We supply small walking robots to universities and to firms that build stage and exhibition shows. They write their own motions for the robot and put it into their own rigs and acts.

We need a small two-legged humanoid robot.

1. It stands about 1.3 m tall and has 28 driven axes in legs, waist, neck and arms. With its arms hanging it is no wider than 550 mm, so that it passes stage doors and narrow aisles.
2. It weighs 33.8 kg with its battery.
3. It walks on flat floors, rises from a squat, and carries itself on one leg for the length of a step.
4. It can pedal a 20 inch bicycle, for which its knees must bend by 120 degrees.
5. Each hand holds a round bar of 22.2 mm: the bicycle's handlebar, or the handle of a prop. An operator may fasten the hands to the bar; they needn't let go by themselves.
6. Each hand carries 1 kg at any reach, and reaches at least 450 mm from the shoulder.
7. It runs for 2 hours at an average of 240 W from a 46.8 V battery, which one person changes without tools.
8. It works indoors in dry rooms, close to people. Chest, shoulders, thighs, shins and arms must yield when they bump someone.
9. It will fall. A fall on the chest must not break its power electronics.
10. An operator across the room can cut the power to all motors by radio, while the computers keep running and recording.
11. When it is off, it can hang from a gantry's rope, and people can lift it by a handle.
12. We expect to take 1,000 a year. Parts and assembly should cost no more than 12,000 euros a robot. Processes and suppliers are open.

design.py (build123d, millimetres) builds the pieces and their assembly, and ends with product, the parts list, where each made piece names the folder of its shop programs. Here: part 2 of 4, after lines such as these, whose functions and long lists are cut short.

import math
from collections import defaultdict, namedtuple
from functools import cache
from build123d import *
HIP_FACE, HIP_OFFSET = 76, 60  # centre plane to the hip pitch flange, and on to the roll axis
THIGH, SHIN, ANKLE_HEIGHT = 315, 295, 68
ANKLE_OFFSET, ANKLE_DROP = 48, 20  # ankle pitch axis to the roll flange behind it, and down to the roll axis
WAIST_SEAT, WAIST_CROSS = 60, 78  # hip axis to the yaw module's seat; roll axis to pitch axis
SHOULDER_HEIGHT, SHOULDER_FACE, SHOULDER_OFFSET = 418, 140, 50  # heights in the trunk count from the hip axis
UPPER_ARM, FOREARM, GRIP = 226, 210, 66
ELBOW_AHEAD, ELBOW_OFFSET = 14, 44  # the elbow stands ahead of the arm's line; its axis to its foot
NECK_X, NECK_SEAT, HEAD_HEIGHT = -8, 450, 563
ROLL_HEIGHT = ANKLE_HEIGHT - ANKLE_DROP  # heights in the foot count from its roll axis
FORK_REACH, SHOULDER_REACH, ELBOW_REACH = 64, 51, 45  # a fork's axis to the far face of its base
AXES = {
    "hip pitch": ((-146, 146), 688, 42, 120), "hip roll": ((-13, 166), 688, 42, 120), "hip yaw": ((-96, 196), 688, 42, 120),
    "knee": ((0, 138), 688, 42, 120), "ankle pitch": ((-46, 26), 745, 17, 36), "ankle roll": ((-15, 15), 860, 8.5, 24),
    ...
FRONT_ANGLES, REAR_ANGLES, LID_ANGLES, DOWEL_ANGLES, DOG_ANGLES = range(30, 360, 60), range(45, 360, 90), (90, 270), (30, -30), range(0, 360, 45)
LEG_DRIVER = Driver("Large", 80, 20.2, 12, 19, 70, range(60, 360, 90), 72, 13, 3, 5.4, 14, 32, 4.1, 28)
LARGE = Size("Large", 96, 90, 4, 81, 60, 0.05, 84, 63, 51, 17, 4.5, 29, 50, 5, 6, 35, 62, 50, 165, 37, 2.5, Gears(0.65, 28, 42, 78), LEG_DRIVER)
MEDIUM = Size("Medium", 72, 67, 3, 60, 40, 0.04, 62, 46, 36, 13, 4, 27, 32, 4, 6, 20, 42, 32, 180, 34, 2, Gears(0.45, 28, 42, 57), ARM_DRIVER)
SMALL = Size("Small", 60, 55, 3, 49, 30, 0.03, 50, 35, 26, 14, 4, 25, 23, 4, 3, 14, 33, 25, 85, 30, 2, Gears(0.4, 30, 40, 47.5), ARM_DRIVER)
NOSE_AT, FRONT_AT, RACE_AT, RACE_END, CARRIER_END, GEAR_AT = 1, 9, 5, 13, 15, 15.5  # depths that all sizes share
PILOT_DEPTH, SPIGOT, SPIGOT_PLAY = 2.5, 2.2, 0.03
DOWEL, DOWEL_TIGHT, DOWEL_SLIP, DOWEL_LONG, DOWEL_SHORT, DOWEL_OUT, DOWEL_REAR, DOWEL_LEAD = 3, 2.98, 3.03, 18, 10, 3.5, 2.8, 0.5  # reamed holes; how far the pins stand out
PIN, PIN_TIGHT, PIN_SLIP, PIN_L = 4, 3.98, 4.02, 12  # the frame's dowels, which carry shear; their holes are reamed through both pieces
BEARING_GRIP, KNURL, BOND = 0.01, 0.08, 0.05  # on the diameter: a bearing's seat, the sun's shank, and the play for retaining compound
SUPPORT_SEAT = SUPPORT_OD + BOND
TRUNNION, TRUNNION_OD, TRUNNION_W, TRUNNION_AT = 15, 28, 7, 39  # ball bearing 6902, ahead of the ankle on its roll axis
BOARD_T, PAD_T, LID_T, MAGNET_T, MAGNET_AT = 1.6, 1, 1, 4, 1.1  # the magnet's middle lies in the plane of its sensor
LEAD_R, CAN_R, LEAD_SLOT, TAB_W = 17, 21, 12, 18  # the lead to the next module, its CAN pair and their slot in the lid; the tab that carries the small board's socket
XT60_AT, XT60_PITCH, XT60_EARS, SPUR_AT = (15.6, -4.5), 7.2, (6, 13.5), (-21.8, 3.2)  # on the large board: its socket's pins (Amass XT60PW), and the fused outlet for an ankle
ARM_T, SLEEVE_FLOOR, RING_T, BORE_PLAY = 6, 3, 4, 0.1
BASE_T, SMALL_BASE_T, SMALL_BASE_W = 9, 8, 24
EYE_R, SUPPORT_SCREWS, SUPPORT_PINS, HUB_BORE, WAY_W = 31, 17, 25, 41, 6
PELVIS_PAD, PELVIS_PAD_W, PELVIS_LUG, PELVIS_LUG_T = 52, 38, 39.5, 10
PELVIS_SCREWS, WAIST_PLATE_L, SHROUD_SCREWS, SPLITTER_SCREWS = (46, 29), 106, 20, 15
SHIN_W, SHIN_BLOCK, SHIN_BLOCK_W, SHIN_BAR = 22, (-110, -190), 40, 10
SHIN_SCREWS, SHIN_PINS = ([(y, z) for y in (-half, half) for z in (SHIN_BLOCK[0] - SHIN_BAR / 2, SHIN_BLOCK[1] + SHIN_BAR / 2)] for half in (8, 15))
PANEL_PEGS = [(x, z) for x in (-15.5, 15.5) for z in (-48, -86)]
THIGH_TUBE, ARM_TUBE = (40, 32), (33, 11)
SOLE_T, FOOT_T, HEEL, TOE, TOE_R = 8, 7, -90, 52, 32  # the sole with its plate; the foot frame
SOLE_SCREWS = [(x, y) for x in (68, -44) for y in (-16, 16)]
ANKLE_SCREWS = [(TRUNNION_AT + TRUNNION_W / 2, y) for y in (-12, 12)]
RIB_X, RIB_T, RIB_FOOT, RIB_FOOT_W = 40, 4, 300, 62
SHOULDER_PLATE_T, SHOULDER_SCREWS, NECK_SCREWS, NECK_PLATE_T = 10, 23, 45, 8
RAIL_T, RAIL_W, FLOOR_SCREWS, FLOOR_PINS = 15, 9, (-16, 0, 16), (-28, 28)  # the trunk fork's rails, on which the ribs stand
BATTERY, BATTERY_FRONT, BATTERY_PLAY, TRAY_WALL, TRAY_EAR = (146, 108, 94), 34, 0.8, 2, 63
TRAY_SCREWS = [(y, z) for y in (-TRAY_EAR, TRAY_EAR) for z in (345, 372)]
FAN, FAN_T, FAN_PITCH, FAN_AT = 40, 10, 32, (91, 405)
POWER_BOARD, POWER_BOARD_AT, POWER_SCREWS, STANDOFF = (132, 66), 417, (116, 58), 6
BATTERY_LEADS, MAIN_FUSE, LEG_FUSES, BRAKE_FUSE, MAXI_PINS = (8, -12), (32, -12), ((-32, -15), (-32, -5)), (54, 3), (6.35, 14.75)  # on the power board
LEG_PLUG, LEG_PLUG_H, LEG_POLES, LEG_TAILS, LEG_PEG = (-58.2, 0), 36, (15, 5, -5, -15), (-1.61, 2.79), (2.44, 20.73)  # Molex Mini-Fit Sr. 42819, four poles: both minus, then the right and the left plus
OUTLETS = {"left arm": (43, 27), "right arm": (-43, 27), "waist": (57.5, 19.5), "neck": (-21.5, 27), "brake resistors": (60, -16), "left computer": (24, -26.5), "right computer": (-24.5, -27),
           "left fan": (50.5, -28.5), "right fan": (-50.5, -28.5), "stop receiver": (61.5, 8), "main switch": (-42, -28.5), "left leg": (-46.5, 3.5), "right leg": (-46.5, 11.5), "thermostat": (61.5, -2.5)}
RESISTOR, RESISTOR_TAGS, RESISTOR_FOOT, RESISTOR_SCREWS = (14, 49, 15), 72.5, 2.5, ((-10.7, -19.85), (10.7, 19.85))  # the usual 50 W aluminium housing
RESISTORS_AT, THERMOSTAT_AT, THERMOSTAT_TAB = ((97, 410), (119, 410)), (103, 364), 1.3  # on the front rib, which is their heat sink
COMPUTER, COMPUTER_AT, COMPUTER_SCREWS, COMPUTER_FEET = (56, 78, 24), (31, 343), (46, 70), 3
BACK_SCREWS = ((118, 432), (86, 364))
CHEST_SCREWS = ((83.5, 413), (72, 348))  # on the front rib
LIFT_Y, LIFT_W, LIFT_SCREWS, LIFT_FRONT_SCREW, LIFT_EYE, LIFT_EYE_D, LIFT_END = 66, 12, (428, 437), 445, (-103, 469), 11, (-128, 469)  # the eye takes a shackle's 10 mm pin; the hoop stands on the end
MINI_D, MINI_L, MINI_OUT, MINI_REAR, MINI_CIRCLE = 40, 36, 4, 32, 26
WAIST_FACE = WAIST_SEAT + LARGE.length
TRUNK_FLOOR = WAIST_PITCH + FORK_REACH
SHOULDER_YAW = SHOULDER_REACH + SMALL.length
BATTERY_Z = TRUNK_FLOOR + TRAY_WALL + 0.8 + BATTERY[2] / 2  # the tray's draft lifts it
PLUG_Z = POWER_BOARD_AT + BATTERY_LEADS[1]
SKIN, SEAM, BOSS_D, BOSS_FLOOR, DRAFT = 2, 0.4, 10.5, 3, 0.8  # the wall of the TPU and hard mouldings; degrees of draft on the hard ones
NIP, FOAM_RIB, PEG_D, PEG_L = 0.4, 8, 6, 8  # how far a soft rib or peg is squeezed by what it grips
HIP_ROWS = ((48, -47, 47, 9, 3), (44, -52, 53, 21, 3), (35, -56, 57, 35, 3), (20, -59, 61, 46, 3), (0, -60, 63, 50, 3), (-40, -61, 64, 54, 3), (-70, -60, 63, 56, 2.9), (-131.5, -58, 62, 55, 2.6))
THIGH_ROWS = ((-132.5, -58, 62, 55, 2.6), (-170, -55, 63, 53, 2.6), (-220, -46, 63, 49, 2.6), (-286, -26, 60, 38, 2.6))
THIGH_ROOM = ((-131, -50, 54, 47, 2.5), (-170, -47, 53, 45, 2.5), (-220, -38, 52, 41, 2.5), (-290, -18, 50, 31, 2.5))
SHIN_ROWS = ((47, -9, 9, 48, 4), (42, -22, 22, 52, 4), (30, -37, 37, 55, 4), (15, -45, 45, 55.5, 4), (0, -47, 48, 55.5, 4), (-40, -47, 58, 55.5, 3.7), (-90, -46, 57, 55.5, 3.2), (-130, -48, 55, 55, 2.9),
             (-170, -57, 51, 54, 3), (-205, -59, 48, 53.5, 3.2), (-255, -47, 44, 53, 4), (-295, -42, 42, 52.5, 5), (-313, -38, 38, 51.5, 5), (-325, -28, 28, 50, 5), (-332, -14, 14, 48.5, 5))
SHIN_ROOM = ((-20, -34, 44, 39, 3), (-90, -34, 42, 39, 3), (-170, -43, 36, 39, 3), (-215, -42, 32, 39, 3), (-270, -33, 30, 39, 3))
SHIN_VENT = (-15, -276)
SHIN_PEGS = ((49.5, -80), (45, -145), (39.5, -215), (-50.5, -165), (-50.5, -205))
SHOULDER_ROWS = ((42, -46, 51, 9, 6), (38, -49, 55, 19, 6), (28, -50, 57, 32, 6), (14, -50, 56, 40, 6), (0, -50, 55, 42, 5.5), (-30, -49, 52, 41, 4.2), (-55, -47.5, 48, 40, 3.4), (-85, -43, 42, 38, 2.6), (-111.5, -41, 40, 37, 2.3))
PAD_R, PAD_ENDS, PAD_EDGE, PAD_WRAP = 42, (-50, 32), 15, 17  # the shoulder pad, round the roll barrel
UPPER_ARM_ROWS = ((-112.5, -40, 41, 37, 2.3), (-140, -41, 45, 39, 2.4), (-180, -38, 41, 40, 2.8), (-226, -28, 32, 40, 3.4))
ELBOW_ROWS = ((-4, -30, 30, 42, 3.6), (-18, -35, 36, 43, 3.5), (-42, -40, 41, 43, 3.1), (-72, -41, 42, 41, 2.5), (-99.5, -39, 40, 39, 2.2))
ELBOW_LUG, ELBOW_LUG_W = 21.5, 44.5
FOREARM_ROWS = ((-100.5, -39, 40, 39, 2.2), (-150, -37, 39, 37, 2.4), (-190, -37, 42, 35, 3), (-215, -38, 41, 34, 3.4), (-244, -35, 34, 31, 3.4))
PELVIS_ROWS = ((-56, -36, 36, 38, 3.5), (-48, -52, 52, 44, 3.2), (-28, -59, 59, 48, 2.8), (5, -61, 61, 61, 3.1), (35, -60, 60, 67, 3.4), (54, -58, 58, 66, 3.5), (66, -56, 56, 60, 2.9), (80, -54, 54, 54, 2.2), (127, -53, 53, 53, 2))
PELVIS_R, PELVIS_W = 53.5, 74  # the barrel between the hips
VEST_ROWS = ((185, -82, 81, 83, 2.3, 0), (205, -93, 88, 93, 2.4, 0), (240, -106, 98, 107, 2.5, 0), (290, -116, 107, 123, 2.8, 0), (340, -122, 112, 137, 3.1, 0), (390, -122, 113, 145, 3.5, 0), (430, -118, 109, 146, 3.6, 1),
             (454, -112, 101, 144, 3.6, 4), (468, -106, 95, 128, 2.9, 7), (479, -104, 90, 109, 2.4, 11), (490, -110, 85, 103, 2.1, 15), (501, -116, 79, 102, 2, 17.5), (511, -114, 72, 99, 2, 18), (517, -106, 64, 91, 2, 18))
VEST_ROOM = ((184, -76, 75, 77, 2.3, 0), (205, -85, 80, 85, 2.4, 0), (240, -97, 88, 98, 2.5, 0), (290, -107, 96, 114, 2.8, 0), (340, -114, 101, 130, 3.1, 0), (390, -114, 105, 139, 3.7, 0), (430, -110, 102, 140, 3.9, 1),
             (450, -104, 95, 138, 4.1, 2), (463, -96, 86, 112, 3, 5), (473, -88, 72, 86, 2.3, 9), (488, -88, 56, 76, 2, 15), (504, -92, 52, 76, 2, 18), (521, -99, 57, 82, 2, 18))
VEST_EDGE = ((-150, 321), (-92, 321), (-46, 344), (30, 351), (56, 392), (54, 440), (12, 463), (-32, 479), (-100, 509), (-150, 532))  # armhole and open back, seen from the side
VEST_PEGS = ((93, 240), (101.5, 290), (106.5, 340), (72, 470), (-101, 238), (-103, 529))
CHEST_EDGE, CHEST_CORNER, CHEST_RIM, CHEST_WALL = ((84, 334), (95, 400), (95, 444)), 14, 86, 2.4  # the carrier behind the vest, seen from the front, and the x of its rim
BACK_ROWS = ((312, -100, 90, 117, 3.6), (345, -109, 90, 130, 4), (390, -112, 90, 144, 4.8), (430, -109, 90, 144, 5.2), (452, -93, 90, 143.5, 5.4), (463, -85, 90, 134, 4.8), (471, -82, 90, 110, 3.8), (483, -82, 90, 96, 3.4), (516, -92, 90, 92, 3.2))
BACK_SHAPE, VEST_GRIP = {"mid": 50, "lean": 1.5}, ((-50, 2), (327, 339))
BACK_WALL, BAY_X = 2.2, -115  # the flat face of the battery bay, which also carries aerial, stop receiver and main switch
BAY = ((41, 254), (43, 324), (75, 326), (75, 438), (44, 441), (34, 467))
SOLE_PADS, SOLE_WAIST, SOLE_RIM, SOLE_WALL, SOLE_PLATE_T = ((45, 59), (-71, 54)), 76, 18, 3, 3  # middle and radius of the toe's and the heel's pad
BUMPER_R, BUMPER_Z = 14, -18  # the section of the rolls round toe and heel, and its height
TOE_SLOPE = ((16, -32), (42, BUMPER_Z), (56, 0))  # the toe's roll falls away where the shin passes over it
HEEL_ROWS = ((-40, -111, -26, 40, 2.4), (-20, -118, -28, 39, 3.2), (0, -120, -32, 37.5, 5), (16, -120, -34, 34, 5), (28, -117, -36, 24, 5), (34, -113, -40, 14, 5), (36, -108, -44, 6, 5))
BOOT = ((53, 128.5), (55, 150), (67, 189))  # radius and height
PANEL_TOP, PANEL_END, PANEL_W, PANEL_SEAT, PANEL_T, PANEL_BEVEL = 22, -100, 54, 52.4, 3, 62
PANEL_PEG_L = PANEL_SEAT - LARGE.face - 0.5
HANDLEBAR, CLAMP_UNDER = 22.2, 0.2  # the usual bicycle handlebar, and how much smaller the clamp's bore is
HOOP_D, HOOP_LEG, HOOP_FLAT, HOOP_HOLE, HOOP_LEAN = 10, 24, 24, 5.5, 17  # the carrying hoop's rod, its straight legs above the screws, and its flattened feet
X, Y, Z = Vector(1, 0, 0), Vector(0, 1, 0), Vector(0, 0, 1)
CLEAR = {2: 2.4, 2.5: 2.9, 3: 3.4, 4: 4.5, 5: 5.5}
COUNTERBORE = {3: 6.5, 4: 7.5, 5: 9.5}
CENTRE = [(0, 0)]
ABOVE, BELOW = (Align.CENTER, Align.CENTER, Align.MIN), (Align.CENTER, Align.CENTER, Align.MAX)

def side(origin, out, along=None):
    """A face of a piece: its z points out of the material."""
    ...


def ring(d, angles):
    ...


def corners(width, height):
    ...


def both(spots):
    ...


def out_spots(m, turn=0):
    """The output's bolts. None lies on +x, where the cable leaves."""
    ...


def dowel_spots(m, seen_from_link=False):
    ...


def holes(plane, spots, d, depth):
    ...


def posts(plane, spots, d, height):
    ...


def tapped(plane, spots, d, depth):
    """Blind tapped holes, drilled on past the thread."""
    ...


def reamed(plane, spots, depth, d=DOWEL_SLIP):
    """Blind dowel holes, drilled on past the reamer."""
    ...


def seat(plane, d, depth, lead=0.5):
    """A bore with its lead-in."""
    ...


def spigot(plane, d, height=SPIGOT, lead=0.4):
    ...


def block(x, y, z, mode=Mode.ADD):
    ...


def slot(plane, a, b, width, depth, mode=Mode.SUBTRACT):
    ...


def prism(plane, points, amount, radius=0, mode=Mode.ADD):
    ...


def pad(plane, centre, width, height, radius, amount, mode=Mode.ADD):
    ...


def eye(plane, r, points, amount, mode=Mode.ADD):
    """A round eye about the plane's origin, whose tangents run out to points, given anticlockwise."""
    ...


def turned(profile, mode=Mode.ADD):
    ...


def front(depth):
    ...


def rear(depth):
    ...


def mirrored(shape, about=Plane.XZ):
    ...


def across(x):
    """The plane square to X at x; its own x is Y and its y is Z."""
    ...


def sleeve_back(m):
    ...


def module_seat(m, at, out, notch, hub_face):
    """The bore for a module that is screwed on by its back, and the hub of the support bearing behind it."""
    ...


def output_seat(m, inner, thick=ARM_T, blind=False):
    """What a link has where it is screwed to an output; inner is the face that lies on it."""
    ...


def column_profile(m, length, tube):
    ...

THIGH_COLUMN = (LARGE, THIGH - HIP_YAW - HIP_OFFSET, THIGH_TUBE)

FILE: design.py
ARM_COLUMN = (SMALL, UPPER_ARM - SHOULDER_YAW - ELBOW_OFFSET, ARM_TUBE)


def column_head(m):
    """The face that lies on the output: its screws stand between those of the lower end."""
    return side((0, 0, 0), Z, X.rotate(Axis.Z, -180 // m.out_count))


def column(m, length, tube):
    head, between, slim = column_head(m), out_spots(m, 180 // m.out_count), tube[0] < m.flange
    turned(column_profile(m, length, tube))
    holes(head, out_spots(m), CLEAR[m.out_screw], ARM_T)
    if slim:  # the screws of the upper flange are laid in from the side, and the key comes through the lower one
        holes(rear(length), between, m.out_screw + 0.8, 10)
        holes(rear(length), out_spots(m), m.out_screw, 10)
        holes(head, dowel_spots(m, True), DOWEL_SLIP, ARM_T)
        holes(rear(length), dowel_spots(m), DOWEL_TIGHT, 10)
    else:  # they go up inside the wall
        holes(rear(length), between, COUNTERBORE[m.out_screw], length - ARM_T)
        tapped(rear(length), out_spots(m), m.out_screw, 11.2)
        reamed(head, dowel_spots(m, True), DOWEL_OUT + 0.5)
        reamed(rear(length), dowel_spots(m), DOWEL_SHORT - DOWEL_OUT + 0.5, DOWEL_TIGHT)


def make_thigh_column():
    with BuildPart() as thigh:
        column(*THIGH_COLUMN)
    return thigh.part


def make_arm_column():
    with BuildPart() as arm:
        column(*ARM_COLUMN)
    return arm.part


def shin_plate(ankle_r):
    """The plate that both sides of the shin start from: knee at the origin, outer face on top."""
    with BuildSketch() as outline:
        Circle(EYE_R)
        with Locations((0, -SHIN)):
            Circle(ankle_r)
        with Locations((0, -SHIN / 2)):
            Rectangle(2 * SHIN_W, SHIN)
        fillet([v for v in outline.vertices() if abs(abs(v.X) - SHIN_W) < 0.01], 40)
    extrude(outline.sketch, ARM_T)
    top = Plane.XY.offset(ARM_T)
    for a, b in ((-52, -96), (SHIN_BLOCK[0] - 24, SHIN_BLOCK[1] + 24), (-210, -248)):
        slot(top, (0, a), (0, b), 18, ARM_T)
    holes(top, SHIN_SCREWS, CLEAR[4], ARM_T)
    holes(top, SHIN_PINS, PIN_SLIP, ARM_T)
    holes(top, PANEL_PEGS, CLEAR[4], ARM_T)


def make_shin_drive_plate():
    step = LARGE.face - MEDIUM.face
    with BuildPart() as plate:
        shin_plate(25)
        output_seat(LARGE, side((0, 0, 0), -Z, -Y))
        posts(side((0, -SHIN, 0), -Z), CENTRE, MEDIUM.flange, step)
        output_seat(MEDIUM, side((0, -SHIN, -step), -Z, Y), ARM_T + step)
        holes(side((0, -SHIN, ARM_T), Z), CENTRE, MEDIUM.flange, step)  # the ankle's screw heads lie sunk
    return plate.part


def make_shin_support_plate():
    with BuildPart() as plate:
        shin_plate(EYE_R)
        for y in (0, -SHIN):
            seat(side((0, y, ARM_T), Z), SUPPORT_SEAT, ARM_T)
    return plate.part


def shin_face(s):
    """A side of the shin block, on which a plate lies. At each end of a bar two dowels carry the bar's twist, and two screws hold the plate on."""
    return side((s * LARGE.face, 0, 0), s * X, s * Y)


def make_shin_block():
    top, bottom = SHIN_BLOCK
    with BuildPart() as web:
        block((-LARGE.face, LARGE.face), (-SHIN_BLOCK_W / 2, SHIN_BLOCK_W / 2), SHIN_BLOCK)
        for s in (1, -1):
            block((-LARGE.face, LARGE.face), (s * 1.5, s * SHIN_BLOCK_W), (top - SHIN_BAR, bottom + SHIN_BAR), Mode.SUBTRACT)
            tapped(shin_face(s), SHIN_SCREWS, 4, 7.5)
            reamed(shin_face(s), SHIN_PINS, PIN_L - ARM_T + 0.5, PIN_TIGHT)
    return web.part


def face_ring(m, plane):
    """The seat for a module that is screwed on by its front; plane is the face that the housing lies on."""
    seat(plane, m.nose + 0.05, RING_T)
    holes(plane, ring(m.circle, FRONT_ANGLES), CLEAR[m.screw], RING_T)


def make_foot_frame():
    r, lie, under = SMALL.od / 2 + SMALL.wall, -ANKLE_OFFSET - FRONT_AT, SOLE_T - ROLL_HEIGHT
    with BuildPart() as foot:
        eye(side((TOE, 0, under), Z), TOE_R, [(HEEL - TOE, r), (HEEL - TOE, -r)], FOOT_T)
        eye(across(HEEL), r, [(-r, under + FOOT_T), (r, under + FOOT_T)], lie + RING_T - HEEL)
        seat(side((HEEL, 0, 0), -X), SMALL.od + BORE_PLAY, lie - HEEL)
        face_ring(SMALL, side((lie, 0, 0), -X, Z))
        top = Plane.XY.offset(under + FOOT_T)
        pad(top, (-2, 0), 68, 40, 12, -FOOT_T, Mode.SUBTRACT)
        holes(top, ANKLE_SCREWS, CLEAR[4], FOOT_T)
        holes(side((0, 0, under), -Z), ANKLE_SCREWS, COUNTERBORE[4], 4)
        holes(top, SOLE_SCREWS, 4, FOOT_T)
    return foot.part


def make_ankle_support():
    """Stands on the foot's plate ahead of the ankle, so that the foot hangs between two bearings."""
    foot, inner = SOLE_T + FOOT_T - ROLL_HEIGHT, side((TRUNNION_AT, 0, 0), -X, -Y)
    with BuildPart() as stand:
        eye(across(TRUNNION_AT), TRUNNION_OD / 2 + 3.5, [(-18, foot), (18, foot)], TRUNNION_W)
        seat(inner, TRUNNION_OD + BOND, TRUNNION_W)
        tapped(side((0, 0, foot), -Z), ANKLE_SCREWS, 4, 8.2)
    return stand.part


def make_pelvis_half():
    """Along X from the robot's centre plane; the two halves are one piece, turned about Z."""
    r, lie = LARGE.od / 2 + LARGE.wall, HIP_FACE - FRONT_AT
    with BuildPart() as half:
        posts(across(0), CENTRE, 2 * r, lie + RING_T)
        eye(across(0), r, [(PELVIS_PAD_W, PELVIS_PAD), (-PELVIS_PAD_W, PELVIS_PAD)], WAIST_PLATE_L / 2)
        eye(across(0), r, [(-47, -40), (-40, -47)], PELVIS_LUG_T)
        eye(across(0), r, [(40, -47), (47, -40)], PELVIS_LUG_T)
        seat(side((0, 0, 0), -X, Z), LARGE.od + 0.3, lie)  # clear of the module, which its nose centres
        face_ring(LARGE, side((lie, 0, 0), -X, Y))
        holes(across(PELVIS_LUG_T), [(PELVIS_LUG, -PELVIS_LUG)], CLEAR[4], PELVIS_LUG_T)
        holes(across(PELVIS_LUG_T), [(-PELVIS_LUG, -PELVIS_LUG)], 4, PELVIS_LUG_T)
        top = Plane.XY.offset(PELVIS_PAD)
        tapped(top, [(PELVIS_SCREWS[0], s * PELVIS_SCREWS[1]) for s in (1, -1)], 5, 9.2)
        pad(top, (0, 0), 56, 48, 6, -12, Mode.SUBTRACT)  # room for the bus splitter
        pad(side((0, 0, 0), -X), (0, 0), 2 * r + 20, LEG_DRIVER.notch, 3, -17, Mode.SUBTRACT)  # the bus plug is reached from outside
    return half.part


def make_waist_plate():
    thick = WAIST_SEAT - PELVIS_PAD
    with BuildPart() as plate:
        pad(Plane.XY, (0, 0), 2 * PELVIS_PAD_W, WAIST_PLATE_L, 8, thick)
        top, under = Plane.XY.offset(thick), side((0, 0, 0), -Z)
        holes(top, ring(LARGE.circle, REAR_ANGLES), CLEAR[4], thick)
        holes(under, ring(LARGE.circle, REAR_ANGLES), 8.2, thick - SLEEVE_FLOOR)
        holes(top, corners(2 * PELVIS_SCREWS[1], 2 * PELVIS_SCREWS[0]), CLEAR[5], thick)
        holes(top, both([(SPLITTER_SCREWS, 0)]), 3, thick)
        reamed(top, [(y, x) for x, y in ring(LARGE.circle, DOWEL_ANGLES)], DOWEL_REAR + 0.7)
        slot(top, (0, -LEAD_R - 4), (0, LEAD_R + 4), 18, thick)
        pad(top, (0, 30), LEG_DRIVER.notch, 48, 6, -SLEEVE_FLOOR, Mode.SUBTRACT)  # the module's bus socket stands in here
        for s in (1, -1):
            tapped(side((s * PELVIS_PAD_W, 0, thick / 2), s * X), both([(SHROUD_SCREWS, 0)]), 3, 6)
    return plate.part


def make_waist_cross():
    """Two barrels: for roll along X, and for pitch along Y above it."""
    m, r = MEDIUM, MEDIUM.od / 2 + MEDIUM.wall
    ends = (sleeve_back(m), m.face - 3)
    with BuildPart() as cross:
        for plane, centre, mode in ((Plane.YZ, 0, Mode.ADD), (Plane.XZ, WAIST_CROSS, Mode.INTERSECT)):
            with BuildSketch(plane) as outline:
                with Locations((0, centre)):
                    Circle(r)
                with Locations((sum(ends) / 2, WAIST_CROSS / 2 + (30 if centre == 0 else -30))):
                    Rectangle(ends[1] - ends[0], WAIST_CROSS + 60)
                fillet([v for v in outline.vertices() if abs(math.hypot(v.X, v.Y - centre) - r) < 0.01 and abs(v.Y - centre) > 1], 12)
            extrude(amount=m.od, both=True, mode=mode)
        for at, out, notch in ((Vector(), X, -Y), (Z * WAIST_CROSS, Y, -X)):
            module_seat(m, at, out, notch, m.face)
    return cross.part


def make_shoulder_plate():
    """The shoulder pitch module's output face is z = 0; y is up."""
    with BuildPart() as plate:
        prism(front(FRONT_AT - RING_T), [(RIB_X, -28), (RIB_X, 30), (22, 39), (-22, 39), (-RIB_X, 30), (-RIB_X, -28), (-22, -39), (22, -39)], -SHOULDER_PLATE_T, 3)
        seat(rear(FRONT_AT - RING_T + SHOULDER_PLATE_T), MEDIUM.od + 0.4, SHOULDER_PLATE_T - RING_T)
        face_ring(MEDIUM, rear(FRONT_AT))
        for s in (1, -1):
            tapped(side((s * RIB_X, 0, -SHOULDER_PLATE_T), s * X), both([(SHOULDER_SCREWS, 0)]), 4, 7.2)
    return plate.part


RAIL_SCREWS, RAIL_PINS = ([(y, TRUNK_FLOOR - BASE_T) for y in row] for row in (FLOOR_SCREWS, FLOOR_PINS))
RIB_SCREWS = both([(NECK_SCREWS, NECK_SEAT - NECK_PLATE_T / 2), *((SHOULDER_FACE - SHOULDER_PLATE_T, SHOULDER_HEIGHT + s * SHOULDER_SCREWS) for s in (1, -1))])
POWER_SPOTS = [(y, POWER_BOARD_AT + z) for y, z in corners(*POWER_SCREWS)]
COMPUTER_SPOTS = [(s * COMPUTER_SCREWS[0] / 2, s * COMPUTER_SCREWS[1] / 2) for s in (1, -1)]
FAN_SPOTS = [(s * FAN_PITCH / 2, s * FAN_PITCH / 2) for s in (1, -1)]


def rib():
    """The plate that both ribs start from: x is the robot's Y, y its height."""
    half, low = SHOULDER_FACE - 5, SHOULDER_HEIGHT - 30
    prism(Plane.XY, [(RIB_FOOT_W, RIB_FOOT), (half, low), (half, NECK_SEAT + 1), (-half, NECK_SEAT + 1), (-half, low), (-RIB_FOOT_W, RIB_FOOT)], RIB_T, 4)
    top = Plane.XY.offset(RIB_T)
    holes(top, RAIL_SCREWS + RIB_SCREWS, CLEAR[4], RIB_T)
    holes(top, RAIL_PINS, PIN_SLIP, RIB_T)
    return top


def make_front_rib():
    with BuildPart() as plate:
        top = rib()
        holes(top, POWER_SPOTS + [(s * COMPUTER_AT[0] + y, COMPUTER_AT[1] + z) for s in (1, -1) for y, z in COMPUTER_SPOTS], 3, RIB_T)
        holes(top, [THERMOSTAT_AT, *((y + dy, z + dz) for y, z in RESISTORS_AT for dy, dz in RESISTOR_SCREWS)], 3, RIB_T)
        holes(top, both(CHEST_SCREWS), 3, RIB_T)
        holes(top, both([(LIFT_Y, LIFT_FRONT_SCREW)]), CLEAR[4], RIB_T)
        pad(top, (0, PLUG_Z), 32, 16, 4, -RIB_T, Mode.SUBTRACT)  # the rib backs the battery's socket round this window
        pad(top, (0, 430), 50, 16, 7, -RIB_T, Mode.SUBTRACT)
        for s in (1, -1):
            pad(top, (s * COMPUTER_AT[0], 355), 38, 34, 8, -RIB_T, Mode.SUBTRACT)
            pad(top, (s * 41, 415), 20, 44, 8, -RIB_T, Mode.SUBTRACT)
            pad(top, (s * 70.5, 409), 15, 56, 7, -RIB_T, Mode.SUBTRACT)
        pad(top, (-107, 421), 26, 38, 8, -RIB_T, Mode.SUBTRACT)
    return plate.part


def make_rear_rib():
    with BuildPart() as plate:
        top = rib()
        pad(top, (0, BATTERY_Z + BATTERY_PLAY / 2), BATTERY[1] + 2 * TRAY_WALL + 3.4, BATTERY[2] + 2 * TRAY_WALL + 3.4, 3, -RIB_T, Mode.SUBTRACT)
        holes(top, both([FAN_AT]), FAN - 3, RIB_T)
        holes(top, both([(64, 394)]), 6, RIB_T)  # fan leads
        holes(top, TRAY_SCREWS + both(BACK_SCREWS) + [(s * FAN_AT[0] + y, FAN_AT[1] + z) for s in (1, -1) for y, z in FAN_SPOTS], 3, RIB_T)
        holes(top, both([(LIFT_Y, z) for z in LIFT_SCREWS]), CLEAR[4], RIB_T)
    return plate.part


def make_neck_plate():
    with BuildPart() as plate:
        pad(Plane.XY, (0, 0), 2 * RIB_X, 2 * NECK_SCREWS + 14, 2, NECK_PLATE_T)
        top = side((NECK_X, 0, NECK_PLATE_T), Z)
        holes(top, ring(MINI_REAR, REAR_ANGLES), CLEAR[3], NECK_PLATE_T)
        holes(top, CENTRE, 12, NECK_PLATE_T)
        holes(side((NECK_X, 0, 0), -Z), ring(MINI_REAR, REAR_ANGLES), COUNTERBORE[3], NECK_PLATE_T - 3)
        for s in (1, -1):
            tapped(side((s * RIB_X, 0, NECK_PLATE_T / 2), s * X), both([(NECK_SCREWS, 0)]), 4, 7.5)
            pad(top, (-NECK_X, s * 34), 54, 24, 8, -NECK_PLATE_T, Mode.SUBTRACT)
    return plate.part


LIFT_WAY = -X.rotate(Axis.Y, -HOOP_LEAN)


def make_lifting_horn():
    """In the trunk's x and z; behind the back housing it has an eye for the rope's shackle, and a foot of the carrying hoop is screwed to its end. It stands between the ribs and reaches back over the rear one, so that the rope loads both in their planes."""
    (x, z), lug, under = LIFT_END, RIB_X - 12, NECK_SEAT + 7
    rear_foot, front_foot = LIFT_SCREWS[0] - 5, LIFT_FRONT_SCREW - 5
    along = LIFT_WAY.cross(Y) * 10
    with BuildPart() as horn:
        with BuildSketch(Plane.XZ.offset(-LIFT_W / 2)) as outline:
            with BuildLine():
                Polyline((-RIB_X, under), (-RIB_X, rear_foot), (-lug, rear_foot), (-lug, under), (lug, under), (lug, front_foot), (RIB_X, front_foot), (RIB_X, under + 4), (lug, under + 8), (-RIB_X, under + 17), (x + 22, under + 22),
                         (x - along.X, z - along.Z), (x + along.X, z + along.Z), close=True)
            make_face()
            fillet([v for v in outline.vertices() if abs(v.Y - under) < 0.01], 5.5)
        extrude(amount=LIFT_W)
        tapped(side((-RIB_X, 0, 0), -X, -Y), [(0, z) for z in LIFT_SCREWS], 4, 7.2)
        tapped(side((RIB_X, 0, 0), X), [(0, LIFT_FRONT_SCREW)], 4, 7.2)
        tapped(side((x, 0, z), LIFT_WAY, Y), CENTRE, 5, 13.2)
        holes(side((LIFT_EYE[0], LIFT_W / 2, LIFT_EYE[1]), Y), CENTRE, LIFT_EYE_D, LIFT_W)
    return horn.part


def make_wrist_plate():
    with BuildPart() as plate:
        Cylinder(17, 2, align=ABOVE)
        holes(Plane.XY.offset(2), ring(MINI_CIRCLE, REAR_ANGLES), CLEAR[3], 2)
        holes(Plane.XY.offset(2), CENTRE, 6, 2)
    return plate.part


def make_power_board():
    with BuildPart() as board:
        pad(Plane.XY, (0, 0), *POWER_BOARD, 3, BOARD_T)
        holes(Plane.XY.offset(BOARD_T), corners(*POWER_SCREWS), 3.2, BOARD_T)
        maxi = both([(x, 0) for x in MAXI_PINS])
        for (x, y), pins, d in ((OUTLETS["brake resistors"], [(0, s * XT60_PITCH / 2) for s in (1, -1)], 4.5), ((0, 0), both([BATTERY_LEADS]), 4.4), (BRAKE_FUSE, CENTRE, 2.4),
                                *((fuse, maxi, 3.9) for fuse in (MAIN_FUSE, *LEG_FUSES)),
                                (LEG_PLUG, [(tail, pole) for tail in LEG_TAILS for pole in LEG_POLES], 2.8), (LEG_PLUG, [(LEG_PEG[0], s * LEG_PEG[1]) for s in (1, -1)], 3)):
            holes(side((x, y, BOARD_T), Z), pins, d, BOARD_T)
    return board.part


# ================================================================ covers
# The white skin is soft and moulded in colour: skinned polyurethane foam on trunk, shoulders and legs, and TPU on the arms.
# Each sleeve but the shin's is one piece. It is pulled on before the next link is fitted, and its ribs grip the frame.
# A moulding is its outer form less the room that the core leaves. zone: the side of the parting on which a shell lies; proud: pegs and lips beyond it.
Moulding = namedtuple("Moulding", "form room zone proud", defaults=(None, None))


def moulded(moulding):
    with BuildPart() as piece:
        add(moulding.form)
        if moulding.zone:
            add(moulding.zone, mode=Mode.INTERSECT)
        add(moulding.room, mode=Mode.SUBTRACT)
        if moulding.proud:
            add(moulding.proud)
    return piece.part


def skin(rows, wall=0.0, ends=(-1, -1), mid=None, lean=0):
    """A smooth body along Z through rows. With wall, the room inside it; ends: how far the room stops short of the first and last row.
    mid: the x of the widest line, if it isn't each row's middle; lean: degrees by which the flanks close in toward the back."""
    rows = [[*row, 0][:6] for row in rows]
    if wall:
        near = [(rows[max(k - 1, 0)], rows[min(k + 1, len(rows) - 1)]) for k in range(len(rows))]
        thick = [[wall * min(math.hypot(1, (b[i] - a[i]) / (b[0] - a[0])), 2.2) for i in (1, 2, 3)] for a, b in near]
        rows = [[z, back + t[0], nose - t[1], half - t[2], *rest] for (z, back, nose, half, *rest), t in zip(rows, thick)]
        way = math.copysign(1, rows[1][0] - rows[0][0])
        rows[0][0] += way * ends[0]
        rows[-1][0] -= way * ends[1]
    steps = [math.hypot(b[0] - a[0], max(abs(b[i] - a[i]) for i in (1, 2, 3))) for a, b in zip(rows, rows[1:])]
    rates = [[(v - u) / h for u, v in zip(a, b)] for a, b, h in zip(rows, rows[1:], steps)]
    slopes = [rates[0], *([2 * p * q / (p + q) if p * q > 0 else 0 for p, q in zip(a, b)] for a, b in zip(rates, rates[1:])), rates[-1]]
    sections, number = [], min(max(round(sum(steps) / 9), 8), 40)
    for i in range(number):  # sections at even steps, on curves that never overshoot the rows
        s, k = i * sum(steps) / (number - 1), 0
        while k < len(steps) - 1 and s > steps[k]:
            s, k = s - steps[k], k + 1
        t, h = s / steps[k], steps[k]
        z, back, nose, half, n, tilt = ((1 + 2 * t) * (1 - t) ** 2 * a + t * (1 - t) ** 2 * h * p + t * t * (3 - 2 * t) * b + t * t * (t - 1) * h * q
                                        for a, b, p, q in zip(rows[k], rows[k + 1], slopes[k], slopes[k + 1]))
        points, widest = [], (back + nose) / 2 if mid is None else mid
        for c, v in ring(2, range(195, 555, 15)):
            full = (abs(c) ** n + abs(v) ** n) ** (-1 / n)
            x = (nose - widest if c > 0 else widest - back) * c * full
            points.append(Vector(widest + x, (half + x * math.tan(math.radians(lean))) * v * full, z - x * math.tan(math.radians(tilt))))
        sections.append(Wire([Edge.make_spline(points, periodic=True, parameters=list(range(len(points) + 1)))]))
    return Solid.make_loft(sections)


def beyond(plane):
    """All that lies ahead of a plane."""
    with BuildPart() as zone:
        with Locations(plane):
            Box(1400, 1400, 300, align=ABOVE)
    return zone.part


def drafted(plane, spots, d, height, mode=Mode.ADD):
    """Bosses or cored holes that are d across at the plane, and widen from there."""
    with Locations(plane), Locations(*spots):
        Cone(d / 2, d / 2 + height * math.tan(math.radians(DRAFT)), height, align=ABOVE, mode=mode)


def bosses(fixings):
    """Leaves a boss in a room at each (plane on the frame, spots)."""
    for plane, spots in fixings:
        drafted(plane, spots, BOSS_D, 90, Mode.SUBTRACT)


def sunk_holes(fixings):
    for plane, spots in fixings:
        drafted(plane.offset(BOSS_FLOOR), spots, COUNTERBORE[3], 90, Mode.SUBTRACT)
        holes(plane.offset(BOSS_FLOOR), spots, CLEAR[3], BOSS_FLOOR + 2)


def ribs(d, angles, width, heights):
    """Leaves ribs in a room, which grip a round part of that diameter. Air passes between them."""
    for angle in angles:
        with Locations(Rot(0, 0, angle)):
            block((d / 2 - NIP, 90), (-width / 2, width / 2), heights, Mode.SUBTRACT)


def pegs(spots):
    """Foam pegs on a left half's seam."""
    with BuildPart() as row:
        posts(Plane.XZ.offset(-1), spots, PEG_D + NIP, PEG_L + 1)
    return row.part


def sockets(spots):
    """Their holes in the right half, which is drawn as a left one and mirrored."""
    posts(Plane.XZ.offset(-PEG_L - 1), spots, PEG_D, PEG_L + 3)


def barrel_room(at, way, r, half, mode=Mode.SUBTRACT):
    with Locations(side(Vector(at), way)):
        Cylinder(r, 2 * half, mode=mode)


def facing(x, spots):
    """Fixings on a face square to X, with spots given as (y, z)."""
    s = math.copysign(1, x)
    return side((x, 0, 0), s * X, s * Y), [(s * y, z) for y, z in spots]


def through(points, half=70, radius=0, mode=Mode.SUBTRACT):
    """A cut from side to side; points are (x, z)."""
    prism(Plane.XZ.offset(-half), points, 2 * half, radius, mode)


SHROUD_STUB = 7  # a slimmer end on each boss, which passes under the waist's module
SHROUD_FIXINGS = [facing(PELVIS_PAD_W + SHROUD_STUB, both([(SHROUD_SCREWS, (PELVIS_PAD + WAIST_SEAT) / 2)]))]
BACK_FIXINGS = [facing(-RIB_X - RIB_T, both(BACK_SCREWS))]
CHEST_FIXINGS = [facing(RIB_X + RIB_T, both(CHEST_SCREWS))]


# ---------------------------------------------------------------- legs
def hip_cover():
    """Its cheeks spring over the fork as it is pulled up."""
    arm, end = LARGE.face + ARM_T, HIP_ROWS[-1][0] - 1
    with BuildPart() as form:
        add(skin(HIP_ROWS))
        pad(Plane.XZ.offset(-70), (0, 12), 2 * LARGE.face - 0.4, 160, 10, 140, Mode.SUBTRACT)  # window for the roll barrel, and for the pelvis when the leg swings in
        pad(Plane.XZ.offset(-70), (40, -101), 15, 17, 4, 140, Mode.SUBTRACT)  # air hole at the yaw motor
        holes(Plane.XZ.offset(70), [(12, -84), (12, -119)], 5, 140)
        pad(Plane.XZ.offset(-70), (-22, HIP_ROWS[-1][0]), 30, 5, 2, 140, Mode.SUBTRACT)  # a notch in the rim
    with BuildPart() as room:
        posts(Plane.XY.offset(end), CENTRE, LARGE.od + 4, -FORK_REACH - end)
        ribs(LARGE.od, (62, 118, 180, 242, 298), FOAM_RIB, (end, -FORK_REACH))
        eye(across(-arm - 3), EYE_R + 1, [(-EYE_R - 1, end), (EYE_R + 1, end)], 2 * arm + 9)  # both arms and their screws' heads
        eye(across(-LARGE.face - 1), EYE_R + 1.5, [(-LARGE.face - 1, -52), (-LARGE.face - 1, end), (LARGE.face + 1, end), (LARGE.face + 1, -52)], LARGE.face + arm + 2)
        block((arm, arm + 11), (-6, 6), (end, 8))  # cable way
    return Moulding(form.part, room.part)

def thigh_cover():
    with BuildPart() as form:
        add(skin(THIGH_ROWS))
        through([(80, -293), (40, -273), (-2, -241), (-36, -178), (-80, -166), (-80, -330), (80, -330)], radius=14)  # room for the folded shin
        pad(Plane.XZ.offset(-70), (16, -170), 50, 14, 4, 140, Mode.SUBTRACT)  # air slot
    with BuildPart() as room:
        add(skin(THIGH_ROOM))
        ribs(LARGE.flange, [0], FOAM_RIB, (-120, -300))  # it lies on the knee sleeve's flat, so that the cover can't turn
        ribs(LARGE.flange, (35, -35), FOAM_RIB, (-120, HIP_OFFSET - THIGH))
        ribs(LARGE.flange, (115, 180, 245), FOAM_RIB, (-120, -165))
    return Moulding(form.part, room.part)


def make_hip_cover():
    return moulded(hip_cover())


def make_thigh_cover():
    return moulded(thigh_cover())


def panel_outline(grow, amount, plane, mode=Mode.ADD, taper=0):
    with BuildSketch(plane) as outline:
        with Locations((0, (PANEL_TOP + PANEL_END) / 2)):
            Rectangle(PANEL_W + 2 * grow, PANEL_TOP - PANEL_END + 2 * grow)
        fillet(outline.vertices().group_by(Axis.Y)[-1], PANEL_W / 2 - 1 + grow)
        fillet(outline.vertices().group_by(Axis.Y)[0], 16 + grow)
    extrude(outline.sketch, amount, taper=taper, mode=mode)


def shin_cover(pegged):
    """Knee and ankle are wider than the sleeve, so it is two halves, pegged together"""
    seat_plane, gap, plate = side((0, PANEL_SEAT, 0), Y, -X), LARGE.face - 0.2, LARGE.face + ARM_T
    middle = side((0, -2, 0), Y, -X)
    with BuildPart() as form:
        add(skin(SHIN_ROWS))
        panel_outline(0.3, 5, seat_plane, Mode.SUBTRACT, -PANEL_BEVEL)  # a bevelled rim round the panel
        holes(seat_plane, PANEL_PEGS, CLEAR[4], 12)
        holes(seat_plane.offset(5), [SHIN_VENT], 9, 16)  # an air hole above the ankle
    with BuildPart() as room:
        add(skin(SHIN_ROOM))
        through([(70, 60), (70, -34), (42, -34), (0, -62), (-70, -62), (-70, 60)], gap, mode=Mode.ADD)  # knee barrel
        pad(across(-80), (0, -55), 2 * gap - 6, 90, 24, 70)  # the hollow of the knee, for the folded thigh
        pad(across(-80), (0, -SHIN - 20), 2 * gap + 5, 160, 30, 56)  # the heel rises behind
        pad(across(-40), (0, -SHIN - 12), 2 * gap, 104, 8, 120)
        block((-SHIN_W, SHIN_W), (-2, plate), (0, -SHIN))  # the plate lies in this bed
        posts(middle, [(0, 0), (0, -SHIN)], 2 * EYE_R + 2, plate + 2.3)
        posts(middle, CENTRE, 2 * EYE_R - 2, plate + 7.5)  # screws' heads
        posts(middle, [(0, -SHIN)], MEDIUM.flange, plate + 4)
        block((-13, 13), (-2, plate + 2.6), (SHIN_BLOCK[0] + 1, SHIN_BLOCK[1] - 1))
        block((-5, 5), (-2, plate + 5.3), (0, -SHIN - 4))  # cable way
        if not pegged:
            sockets(SHIN_PEGS)
    return Moulding(form.part, room.part, beyond(side((0, 0, 0), Y)), pegs(SHIN_PEGS) if pegged else None)


def make_left_shin_cover():
    return moulded(shin_cover(True))


def make_right_shin_cover():
    return mirrored(moulded(shin_cover(False)))


def make_knee_panel():
    """Its pegs go through the shin cover into the plate, and hold both on."""
    with BuildPart() as panel:
        panel_outline(0, PANEL_T, Plane.XY)
        fillet(panel.edges().group_by(Axis.Z)[-1], 2)
        posts(side((0, 0, 0), -Z, -X), PANEL_PEGS, CLEAR[4] + NIP / 2, PANEL_PEG_L)
    return panel.part


def hip_cap():
    """Over the side of the roll barrel that lies away from its foot. Two pegs press into the holes that the key went through."""
    bore, ends, edge = LARGE.od + 2 * LARGE.wall, (sleeve_back(LARGE) + 0.5, LARGE.face - 3.5), 51.8
    with BuildPart() as form:
        with BuildSketch() as section:
            with BuildLine():
                Polyline((ends[0], edge), (ends[0], 0), (ends[1], 0), (ends[1], edge))
                ThreePointArc((ends[1], edge), (sum(ends) / 2, 54), (ends[0], edge))
            make_face()
        revolve(section.sketch.rotate(Axis.X, 90), Axis.X)
    with BuildPart() as room:
        barrel_room((sum(ends) / 2, 0, 0), X, bore / 2, (ends[1] - ends[0]) / 2, Mode.ADD)
        holes(Plane.XY, [p for p in out_spots(LARGE) if abs(p[0]) < 1], COUNTERBORE[5] + NIP / 2, bore)
        barrel_room((sum(ends) / 2, 0, 0), X, LARGE.od / 2 - 1, (ends[1] - ends[0]) / 2, Mode.ADD)
    return Moulding(form.part, room.part, beyond(side((0, 0, 0), -Z)))


def make_hip_cap():
    return moulded(hip_cap())


# ---------------------------------------------------------------- shoes
def sole_outline(inset, plane, amount, mode=Mode.ADD):
    """Two round pads with a waist between them."""
    with BuildSketch(plane) as outline:
        for x, r in SOLE_PADS:
            with Locations((x, 0)):
                Circle(r - inset)
        with Locations(((SOLE_PADS[0][0] + SOLE_PADS[1][0]) / 2, 0)):
            Rectangle(SOLE_PADS[0][0] - SOLE_PADS[1][0], SOLE_WAIST - 2 * inset)
        fillet([v for v in outline.vertices() if abs(abs(v.Y) - SOLE_WAIST / 2 + inset) < 0.01], 12 + inset)
    extrude(outline.sketch, amount, mode=mode)


def sole():
    """A rubber cup, bonded to the sole plate."""
    floor = Plane.XY.offset(SOLE_T - SOLE_PLATE_T)
    with BuildPart() as form:
        sole_outline(0, Plane.XY, SOLE_RIM + 2)
        fillet(form.edges().group_by(Axis.Z)[0], 4)
        block((-17, -12), (-70, 70), (0, 2), Mode.SUBTRACT)  # a groove between the pads
    with BuildPart() as room:
        sole_outline(SOLE_WALL, floor, SOLE_RIM)
        posts(Plane.XY.offset(-1), SOLE_SCREWS, 9, SOLE_T)  # the screws can be reached
    return Moulding(form.part, room.part, beyond(side((0, 0, SOLE_RIM), -Z)))


def make_sole():
    return moulded(sole())


def make_sole_plate():
    with BuildPart() as plate:
        sole_outline(SOLE_WALL + 0.1, Plane.XY, SOLE_PLATE_T)
        holes(Plane.XY.offset(SOLE_PLATE_T), SOLE_SCREWS, CLEAR[4], SOLE_PLATE_T)
        pad(Plane.XY, (-2, 0), 62, 36, 12, SOLE_PLATE_T, Mode.SUBTRACT)
    return plate.part


def bumper(x, r):
    """A foam roll round one pad of the sole. It stands in the sole's rim, and swells out above it."""
    with BuildSketch(Plane.XZ) as section:
        with Locations((x + r - BUMPER_R, BUMPER_Z)):
            Circle(BUMPER_R)
        with Locations((x + r - SOLE_WALL - 0.1, BUMPER_Z - 1)):
            Rectangle(2 * BUMPER_R - SOLE_WALL - 1, BUMPER_Z - 1 + ROLL_HEIGHT - SOLE_T, align=Align.MAX)
    revolve(section.sketch, Axis((x, 0, 0), Z))


def toe_bumper():
    under = SOLE_T - ROLL_HEIGHT
    with BuildPart() as form:
        bumper(*SOLE_PADS[0])
        through([(-20, -70), (TOE_SLOPE[0][0], -70), *TOE_SLOPE, (-20, 0)])
    with BuildPart() as room:
        eye(side((TOE, 0, under - 1), Z), TOE_R, [(-60, TOE_R), (-60, -TOE_R)], FOOT_T + 1)
        block((0, SOLE_PADS[0][0]), (-TOE_R, TOE_R), (under - 1, 0))
    return Moulding(form.part, room.part, beyond(Plane.XY.offset(under)))


def make_toe_bumper():
    return moulded(toe_bumper())


def heel_bumper():
    """Inside the roll, a cowl covers the roll motor."""
    r, under, mouth = SMALL.od / 2 + SMALL.wall, SOLE_T - ROLL_HEIGHT, -ANKLE_OFFSET - FRONT_AT + RING_T
    with BuildPart() as form:
        bumper(*SOLE_PADS[1])
        add(skin(HEEL_ROWS))
        through([(0, -70), (0, 50), (mouth, 50), (mouth, -10), (-42, -28), (-42, -70)])
    with BuildPart() as room:
        eye(across(HEEL), r - NIP / 2, [(NIP / 2 - r, under - 1), (r - NIP / 2, under - 1)], 60)
        barrel_room((HEEL, 0, 0), X, SMALL.od / 2 + 0.5, HEEL + ANKLE_OFFSET + SMALL.length + 3, Mode.ADD)
        barrel_room((HEEL, 0, 0), X, LEAD_R + 7, HEEL + ANKLE_OFFSET + SMALL.length + 8, Mode.ADD)  # the lead's loop
    return Moulding(form.part, room.part)


def make_heel_bumper():
    return moulded(heel_bumper())


# ---------------------------------------------------------------- arms
def shoulder_pad():
    """Front, top and side of the shoulder in one, pushed onto the roll barrel from the front."""
    back = sleeve_back(MEDIUM)
    with BuildPart() as form:
        posts(across(PAD_ENDS[0]), CENTRE, 2 * PAD_R, PAD_ENDS[1] - PAD_ENDS[0])
        fillet(form.edges().filter_by(GeomType.CIRCLE).sort_by(Axis.X)[0], PAD_EDGE)
        block((back - 1, 50), (-50, 50), (PAD_WRAP, 50), Mode.SUBTRACT)  # the barrel's foot
    with BuildPart() as room:
        posts(across(back), CENTRE, MEDIUM.od + 2 * MEDIUM.wall - NIP, PAD_ENDS[1] - back + 1)
        posts(across(back - 8), CENTRE, MEDIUM.od - 2, 9)  # screws' heads and the lead's loop
    return Moulding(form.part, room.part)


def shoulder_cover():
    """In the fork's coordinates, where +x is the robot's back. One cheek rises behind the pad, over the fork's arm."""
    gap, end = PAD_ENDS[1] + 0.8, SHOULDER_ROWS[-1][0]
    with BuildPart() as form:
        add(skin(SHOULDER_ROWS))
        slot(Plane.XZ.offset(60), (-8, -29), (8, -29), 7, 120)  # a slit under the pad
    with BuildPart() as room:
        add(skin(SHOULDER_ROWS, SKIN, (SKIN, -1)))
        ribs(SMALL.od, range(45, 360, 90), SKIN, (-SHOULDER_REACH - 4, end + 6))
        block((-56, gap), (-48, 48), (-24, 50))
        posts(side((gap, 0, 0), -X), CENTRE, 2 * PAD_R + 1.2, gap + 56)  # the pad turns in here
    return Moulding(form.part, room.part)


def fold_line(way):
    """A point far out on the plane on which upper arm and forearm meet, at the full bend of the elbow."""
    return ELBOW_AHEAD + 120 * math.tan(math.radians((180 + AXES["elbow"][0][0]) / 2)) - 1, way * 120


def upper_arm_cover():
    elbow, (x, z) = (ELBOW_AHEAD, 0, -UPPER_ARM), fold_line(1)
    with BuildPart() as form:
        add(skin(UPPER_ARM_ROWS))
        barrel_room(elbow, Y, ELBOW_LUG + 1, 60)
        prism(side((0, 60, -UPPER_ARM), -Y), [(x, z), (ELBOW_AHEAD - 1, 0), (ELBOW_AHEAD - 1, -20), (100, -20)], 120, mode=Mode.SUBTRACT)
    with BuildPart() as room:
        add(skin(UPPER_ARM_ROWS, SKIN))
        ribs(ARM_TUBE[0], range(0, 360, 60), SKIN, (UPPER_ARM_ROWS[0][0] - 4, ELBOW_OFFSET - UPPER_ARM + 4))
        barrel_room(elbow, Y, 33, 36, Mode.ADD)
    return Moulding(form.part, room.part)


def elbow_cover():
    elbow, (x, z) = Vector(ELBOW_AHEAD, 0, 0), fold_line(-1)
    with BuildPart() as boss:
        barrel_room(elbow, Y, ELBOW_LUG, ELBOW_LUG_W, Mode.ADD)
        fillet(boss.edges().filter_by(GeomType.CIRCLE), 3)
    with BuildPart() as form:
        add(skin(ELBOW_ROWS))
        prism(side((0, 60, 0), -Y), [(x, z), (ELBOW_AHEAD - 1, 0), (ELBOW_AHEAD - 1, 20), (100, 20)], 120, mode=Mode.SUBTRACT)
        add(boss.part)
        holes(side(elbow + Y * 50, Y, -Z), out_spots(SMALL), 6, 100)  # over the elbow's screws
    with BuildPart() as room:
        add(skin(ELBOW_ROWS, SKIN))
        ribs(SMALL.od, range(45, 360, 90), SKIN, (-ELBOW_REACH - 4, ELBOW_ROWS[-1][0] + 2))
        barrel_room(elbow, Y, ELBOW_LUG - SKIN, ELBOW_LUG_W - SKIN, Mode.ADD)
        barrel_room(elbow, Y, 33, 36.5, Mode.ADD)
    return Moulding(form.part, room.part)


def forearm_cover():
    long, wide, top = MINI_L / 2 + ARM_T - NIP, SMALL.flange / 2 - NIP / 2, FOREARM_ROWS[0][0] - 3
    with BuildPart() as form:
        add(skin(FOREARM_ROWS))
        pad(Plane.XZ.offset(-60), (0, -FOREARM - 14), 42, 98, 4, 120, Mode.SUBTRACT)  # window at the wrist
        through([(60, -FOREARM - 2), (0, -FOREARM - 10), (-60, -FOREARM), (-60, -270), (60, -270)])  # the hand swings
    with BuildPart() as room:
        add(skin(FOREARM_ROWS, SKIN))
        for u, v in corners(2, 2):  # ribs that grip the frame's head
            block((u * wide, u * 60), (v * (long - 4), v * (long - 2)), (top, top - 24), Mode.SUBTRACT)
            block((u * 8, u * 10), (v * long, v * 60), (top, top - 60), Mode.SUBTRACT)
    return Moulding(form.part, room.part)


def make_shoulder_pad():
    return moulded(shoulder_pad())


def make_shoulder_cover():
    return moulded(shoulder_cover())


def make_upper_arm_cover():
    return moulded(upper_arm_cover())


def make_elbow_cover():
    return moulded(elbow_cover())


def make_forearm_cover():
    return moulded(forearm_cover())


HAND_FACE, HAND_T, HAND_FOOT, HAND_BACK = MINI_L / 2 + MINI_OUT, 5, (-22.5, -29), -23
HAND_FLANGE, HAND_MIDDLE = side((0, HAND_FACE, 0), Y, -X), (HAND_FACE + HAND_T + HAND_BACK) / 2
HAND_SCREWS, JAW, JAW_WALL, CAP_L, CAP_SEAT = both([(16, HAND_MIDDLE)]), (52, 50), 2.6, 24, 7  # the clamp's section at the bar; the cap's length, and the seat of its screws


def make_hand_arm():
    """The wrist's axis is Y, the output on +Y. The clamp is screwed to its foot."""
    with BuildPart() as arm:
        eye(HAND_FLANGE, 17, [(-20.5, HAND_FOOT[0]), (-20.5, HAND_FOOT[1]), (20.5, HAND_FOOT[1]), (20.5, HAND_FOOT[0])], HAND_T)
        block((-20.5, 20.5), (HAND_BACK + 2, HAND_FACE), HAND_FOOT)
        spigot(side((0, HAND_FACE, 0), -Y), 16 - SPIGOT_PLAY, 1.5)
        holes(HAND_FLANGE.offset(HAND_T), ring(MINI_CIRCLE, REAR_ANGLES), CLEAR[3], HAND_T)
        holes(Plane.XY.offset(HAND_FOOT[0]), HAND_SCREWS, 4, HAND_FOOT[0] - HAND_FOOT[1])
    return arm.part


def jaw(way, length, bevel, seat_at):
    """One half of the handlebar clamp: a shell with a saddle in each flank and in its middle rib. The screws draw the halves onto the bar."""
    split_face, seat_face = side((0, 0, 0), -way * Z, X), side((0, 0, way * seat_at), way * Z, X)
    spots = lambda plane: [(x, y * plane.z_dir.Z) for x, y in HAND_SCREWS]
    with BuildPart() as form:
        add(jaw_solid(way, length, bevel, 0))
        if seat_at < length:
            drafted(seat_face, spots(seat_face), COUNTERBORE[4], length, Mode.SUBTRACT)
    with BuildPart() as room:
        add(jaw_solid(way, length, bevel, JAW_WALL))
        tubes = side((0, 0, -way), way * Z, X)
        drafted(tubes, spots(tubes), 9.2 if seat_at == length else 11.4, length, Mode.SUBTRACT)
        prism(across(-JAW[0] / 2), [(HAND_MIDDLE + s * (0.9 + far * 0.5), way * (far * (length + 1) - 1)) for s, far in ((1, 0), (1, 1), (-1, 1), (-1, 0))], JAW[0], mode=Mode.SUBTRACT)
        bores = side((0, 0, way * (seat_at + 0.5)), -way * Z, X)
        drafted(bores, spots(bores), CLEAR[4] - 0.2, seat_at + 1.5)
        barrel_room((0, HAND_MIDDLE, 0), Y, (HANDLEBAR - CLAMP_UNDER) / 2, JAW[1] / 2 + 1, Mode.ADD)
    return Moulding(form.part, room.part, beyond(side((0, 0, 0), way * Z)))


def jaw_solid(way, length, bevel, inset):
    """A bevelled block from the bar's middle plane, which is z = 0, toward the wrist (way = 1) or the tip."""
    lean = math.tan(math.radians(2 * DRAFT))
    with BuildPart() as body:
        for rise, less in ((-1, 0), (length - bevel - inset / 2, 0), (length - inset, bevel * 0.5)):
            with BuildSketch(Plane.XY.offset(way * rise)):
                with Locations((0, HAND_MIDDLE)):
                    RectangleRounded(JAW[0] - 2 * (inset + rise * lean + less), JAW[1] - 2 * (inset + rise * lean + less / 4), 5.5 - inset)
        loft(ruled=True)
        fillet(body.faces().sort_by(Axis((0, 0, 0), way * Z))[-1].edges(), 1.4 if inset else 3)
    return body.part


def hand_block():
    return jaw(1, GRIP + HAND_FOOT[1], 8, GRIP + HAND_FOOT[1])


def hand_cap():
    return jaw(-1, CAP_L, 8, CAP_SEAT)


def make_hand_block():
    return moulded(hand_block())


def make_hand_cap():
    return moulded(hand_cap())


# ---------------------------------------------------------------- pelvis and waist
def pelvis_shroud():
    """A low barrel between the hips, from whose middle the waist rises. Front and back are two copies of this half."""
    with BuildPart() as barrel:
        barrel_room((0, 0, 0), Y, PELVIS_R, PELVIS_W, Mode.ADD)
        fillet(barrel.edges().filter_by(GeomType.CIRCLE), 2)
    with BuildPart() as form:
        add(skin(PELVIS_ROWS))
        add(barrel.part.rotate(Axis.Y, 90))
        sunk_holes(SHROUD_FIXINGS)
        holes(*SHROUD_FIXINGS[0], CLEAR[3], SHROUD_STUB + 1)
    with BuildPart() as room:
        add(skin(PELVIS_ROWS, SKIN, (SKIN, -1)))
        barrel_room((0, 0, 0), Y, PELVIS_R - 2.6, PELVIS_W + 1, Mode.ADD)
        bosses(SHROUD_FIXINGS)
        holes(*SHROUD_FIXINGS[0], WAIST_SEAT - PELVIS_PAD - 1, SHROUD_STUB)
    return Moulding(form.part, room.part, beyond(across(SEAM / 2)))


def make_pelvis_shroud():
    return moulded(pelvis_shroud())


BOOT_WALL = 2.5


def boot_body(inset, rise):
    (r0, z0), (r1, z1), (r2, z2) = BOOT
    with BuildSketch(Plane.XZ) as section:
        with BuildLine():
            Polyline((r2 - inset, z2), (0, z2), (0, z0 + rise), (r0 - inset, z0 + rise))
            ThreePointArc((r0 - inset, z0 + rise), (r1 - inset + 1, z1), (r2 - inset, z2))
        make_face()
    return section.sketch


def make_waist_boot():
    with BuildPart() as boot:
        revolve(boot_body(0, 0), Axis.Z)
        revolve(boot_body(BOOT_WALL, BOOT_WALL), Axis.Z, mode=Mode.SUBTRACT)
        block((-MEDIUM.face - ARM_T - 2.5, MEDIUM.face + ARM_T + 0.05), (-EYE_R - 1.05, EYE_R + 1.05), (WAIST_FACE, WAIST_FACE + 14), Mode.SUBTRACT)
    return boot.part


# ---------------------------------------------------------------- trunk
def vest(pegged):
    """Chest, collar and lower back flow into each other. The halves meet on the centre line, where pegs join them."""
    with BuildPart() as form:
        add(skin(VEST_ROWS))
    with BuildPart() as grip:  # a land for hook-and-loop tape, which lies on the back housing's flank
        block(VEST_GRIP[0], (60, 160), VEST_GRIP[1])
        add(skin(BACK_ROWS, **BACK_SHAPE), mode=Mode.SUBTRACT)
    with BuildPart() as room:
        add(skin(VEST_ROOM))
        add(grip.part, mode=Mode.SUBTRACT)
        with BuildSketch(Plane.XZ.offset(-160)) as outline:
            with BuildLine():
                Polyline(*VEST_EDGE, close=True)
            make_face()
            fillet([v for v in outline.vertices() if v.X > -120], 36)
        extrude(outline.sketch, 162)
        pad(across(-140), (0, 300), 2 * BAY[1][0] + 4, 2 * (300 - BAY[0][1]) + 4, 10, 46)  # the foot of the battery bay shows here
        if not pegged:
            sockets(VEST_PEGS)
    return Moulding(form.part, room.part, beyond(side((0, 0, 0), Y)), pegs(VEST_PEGS) if pegged else None)


def make_left_vest():
    return moulded(vest(True))


def make_right_vest():
    return mirrored(moulded(vest(False)))


def chest(inset):
    """A drafted block on the front rib, whose rounded front follows the vest's inside."""
    with BuildSketch(across(RIB_X + RIB_T)) as outline:
        with BuildLine():
            Polyline(*CHEST_EDGE, *((-y, z) for y, z in CHEST_EDGE[::-1]), close=True)
        make_face()
        fillet(outline.vertices(), CHEST_CORNER)
        if inset:
            offset(amount=-inset)
    extrude(outline.sketch, 70, dir=X, taper=DRAFT)
    add(skin(VEST_ROOM, SEAM + inset), mode=Mode.INTERSECT)
    fillet(faces().sort_by(Axis.X)[-1].edges(), 1.5 * CHEST_WALL - inset)


def chest_carrier():
    """A hard shell behind the vest's foam. When the robot lies or falls on its chest, four bosses take the load past the power board into the front rib."""
    with BuildPart() as form:
        chest(0)
        sunk_holes(CHEST_FIXINGS)
    with BuildPart() as room:
        chest(CHEST_WALL)
        bosses(CHEST_FIXINGS)
        fillet([e for wire in room.faces().sort_by(Axis.X)[-1].inner_wires() for e in wire.edges()], CHEST_WALL / 3)
    with BuildPart() as zone:
        add(beyond(across(CHEST_RIM)))
        drafted(*CHEST_FIXINGS[0], BOSS_D, CHEST_RIM - RIB_X - RIB_T)
    return Moulding(form.part, room.part, zone.part)


def make_chest_carrier():
    return moulded(chest_carrier())


def bay(inset):
    with BuildSketch(across(BAY_X + inset)) as outline:
        with BuildLine():
            Polyline(*BAY, *((-y, z) for y, z in BAY[::-1]), close=True)
        make_face()
        fillet(outline.vertices(), 9)
        if inset:
            offset(amount=-inset)
    extrude(outline.sketch, 42, dir=X, taper=-3)
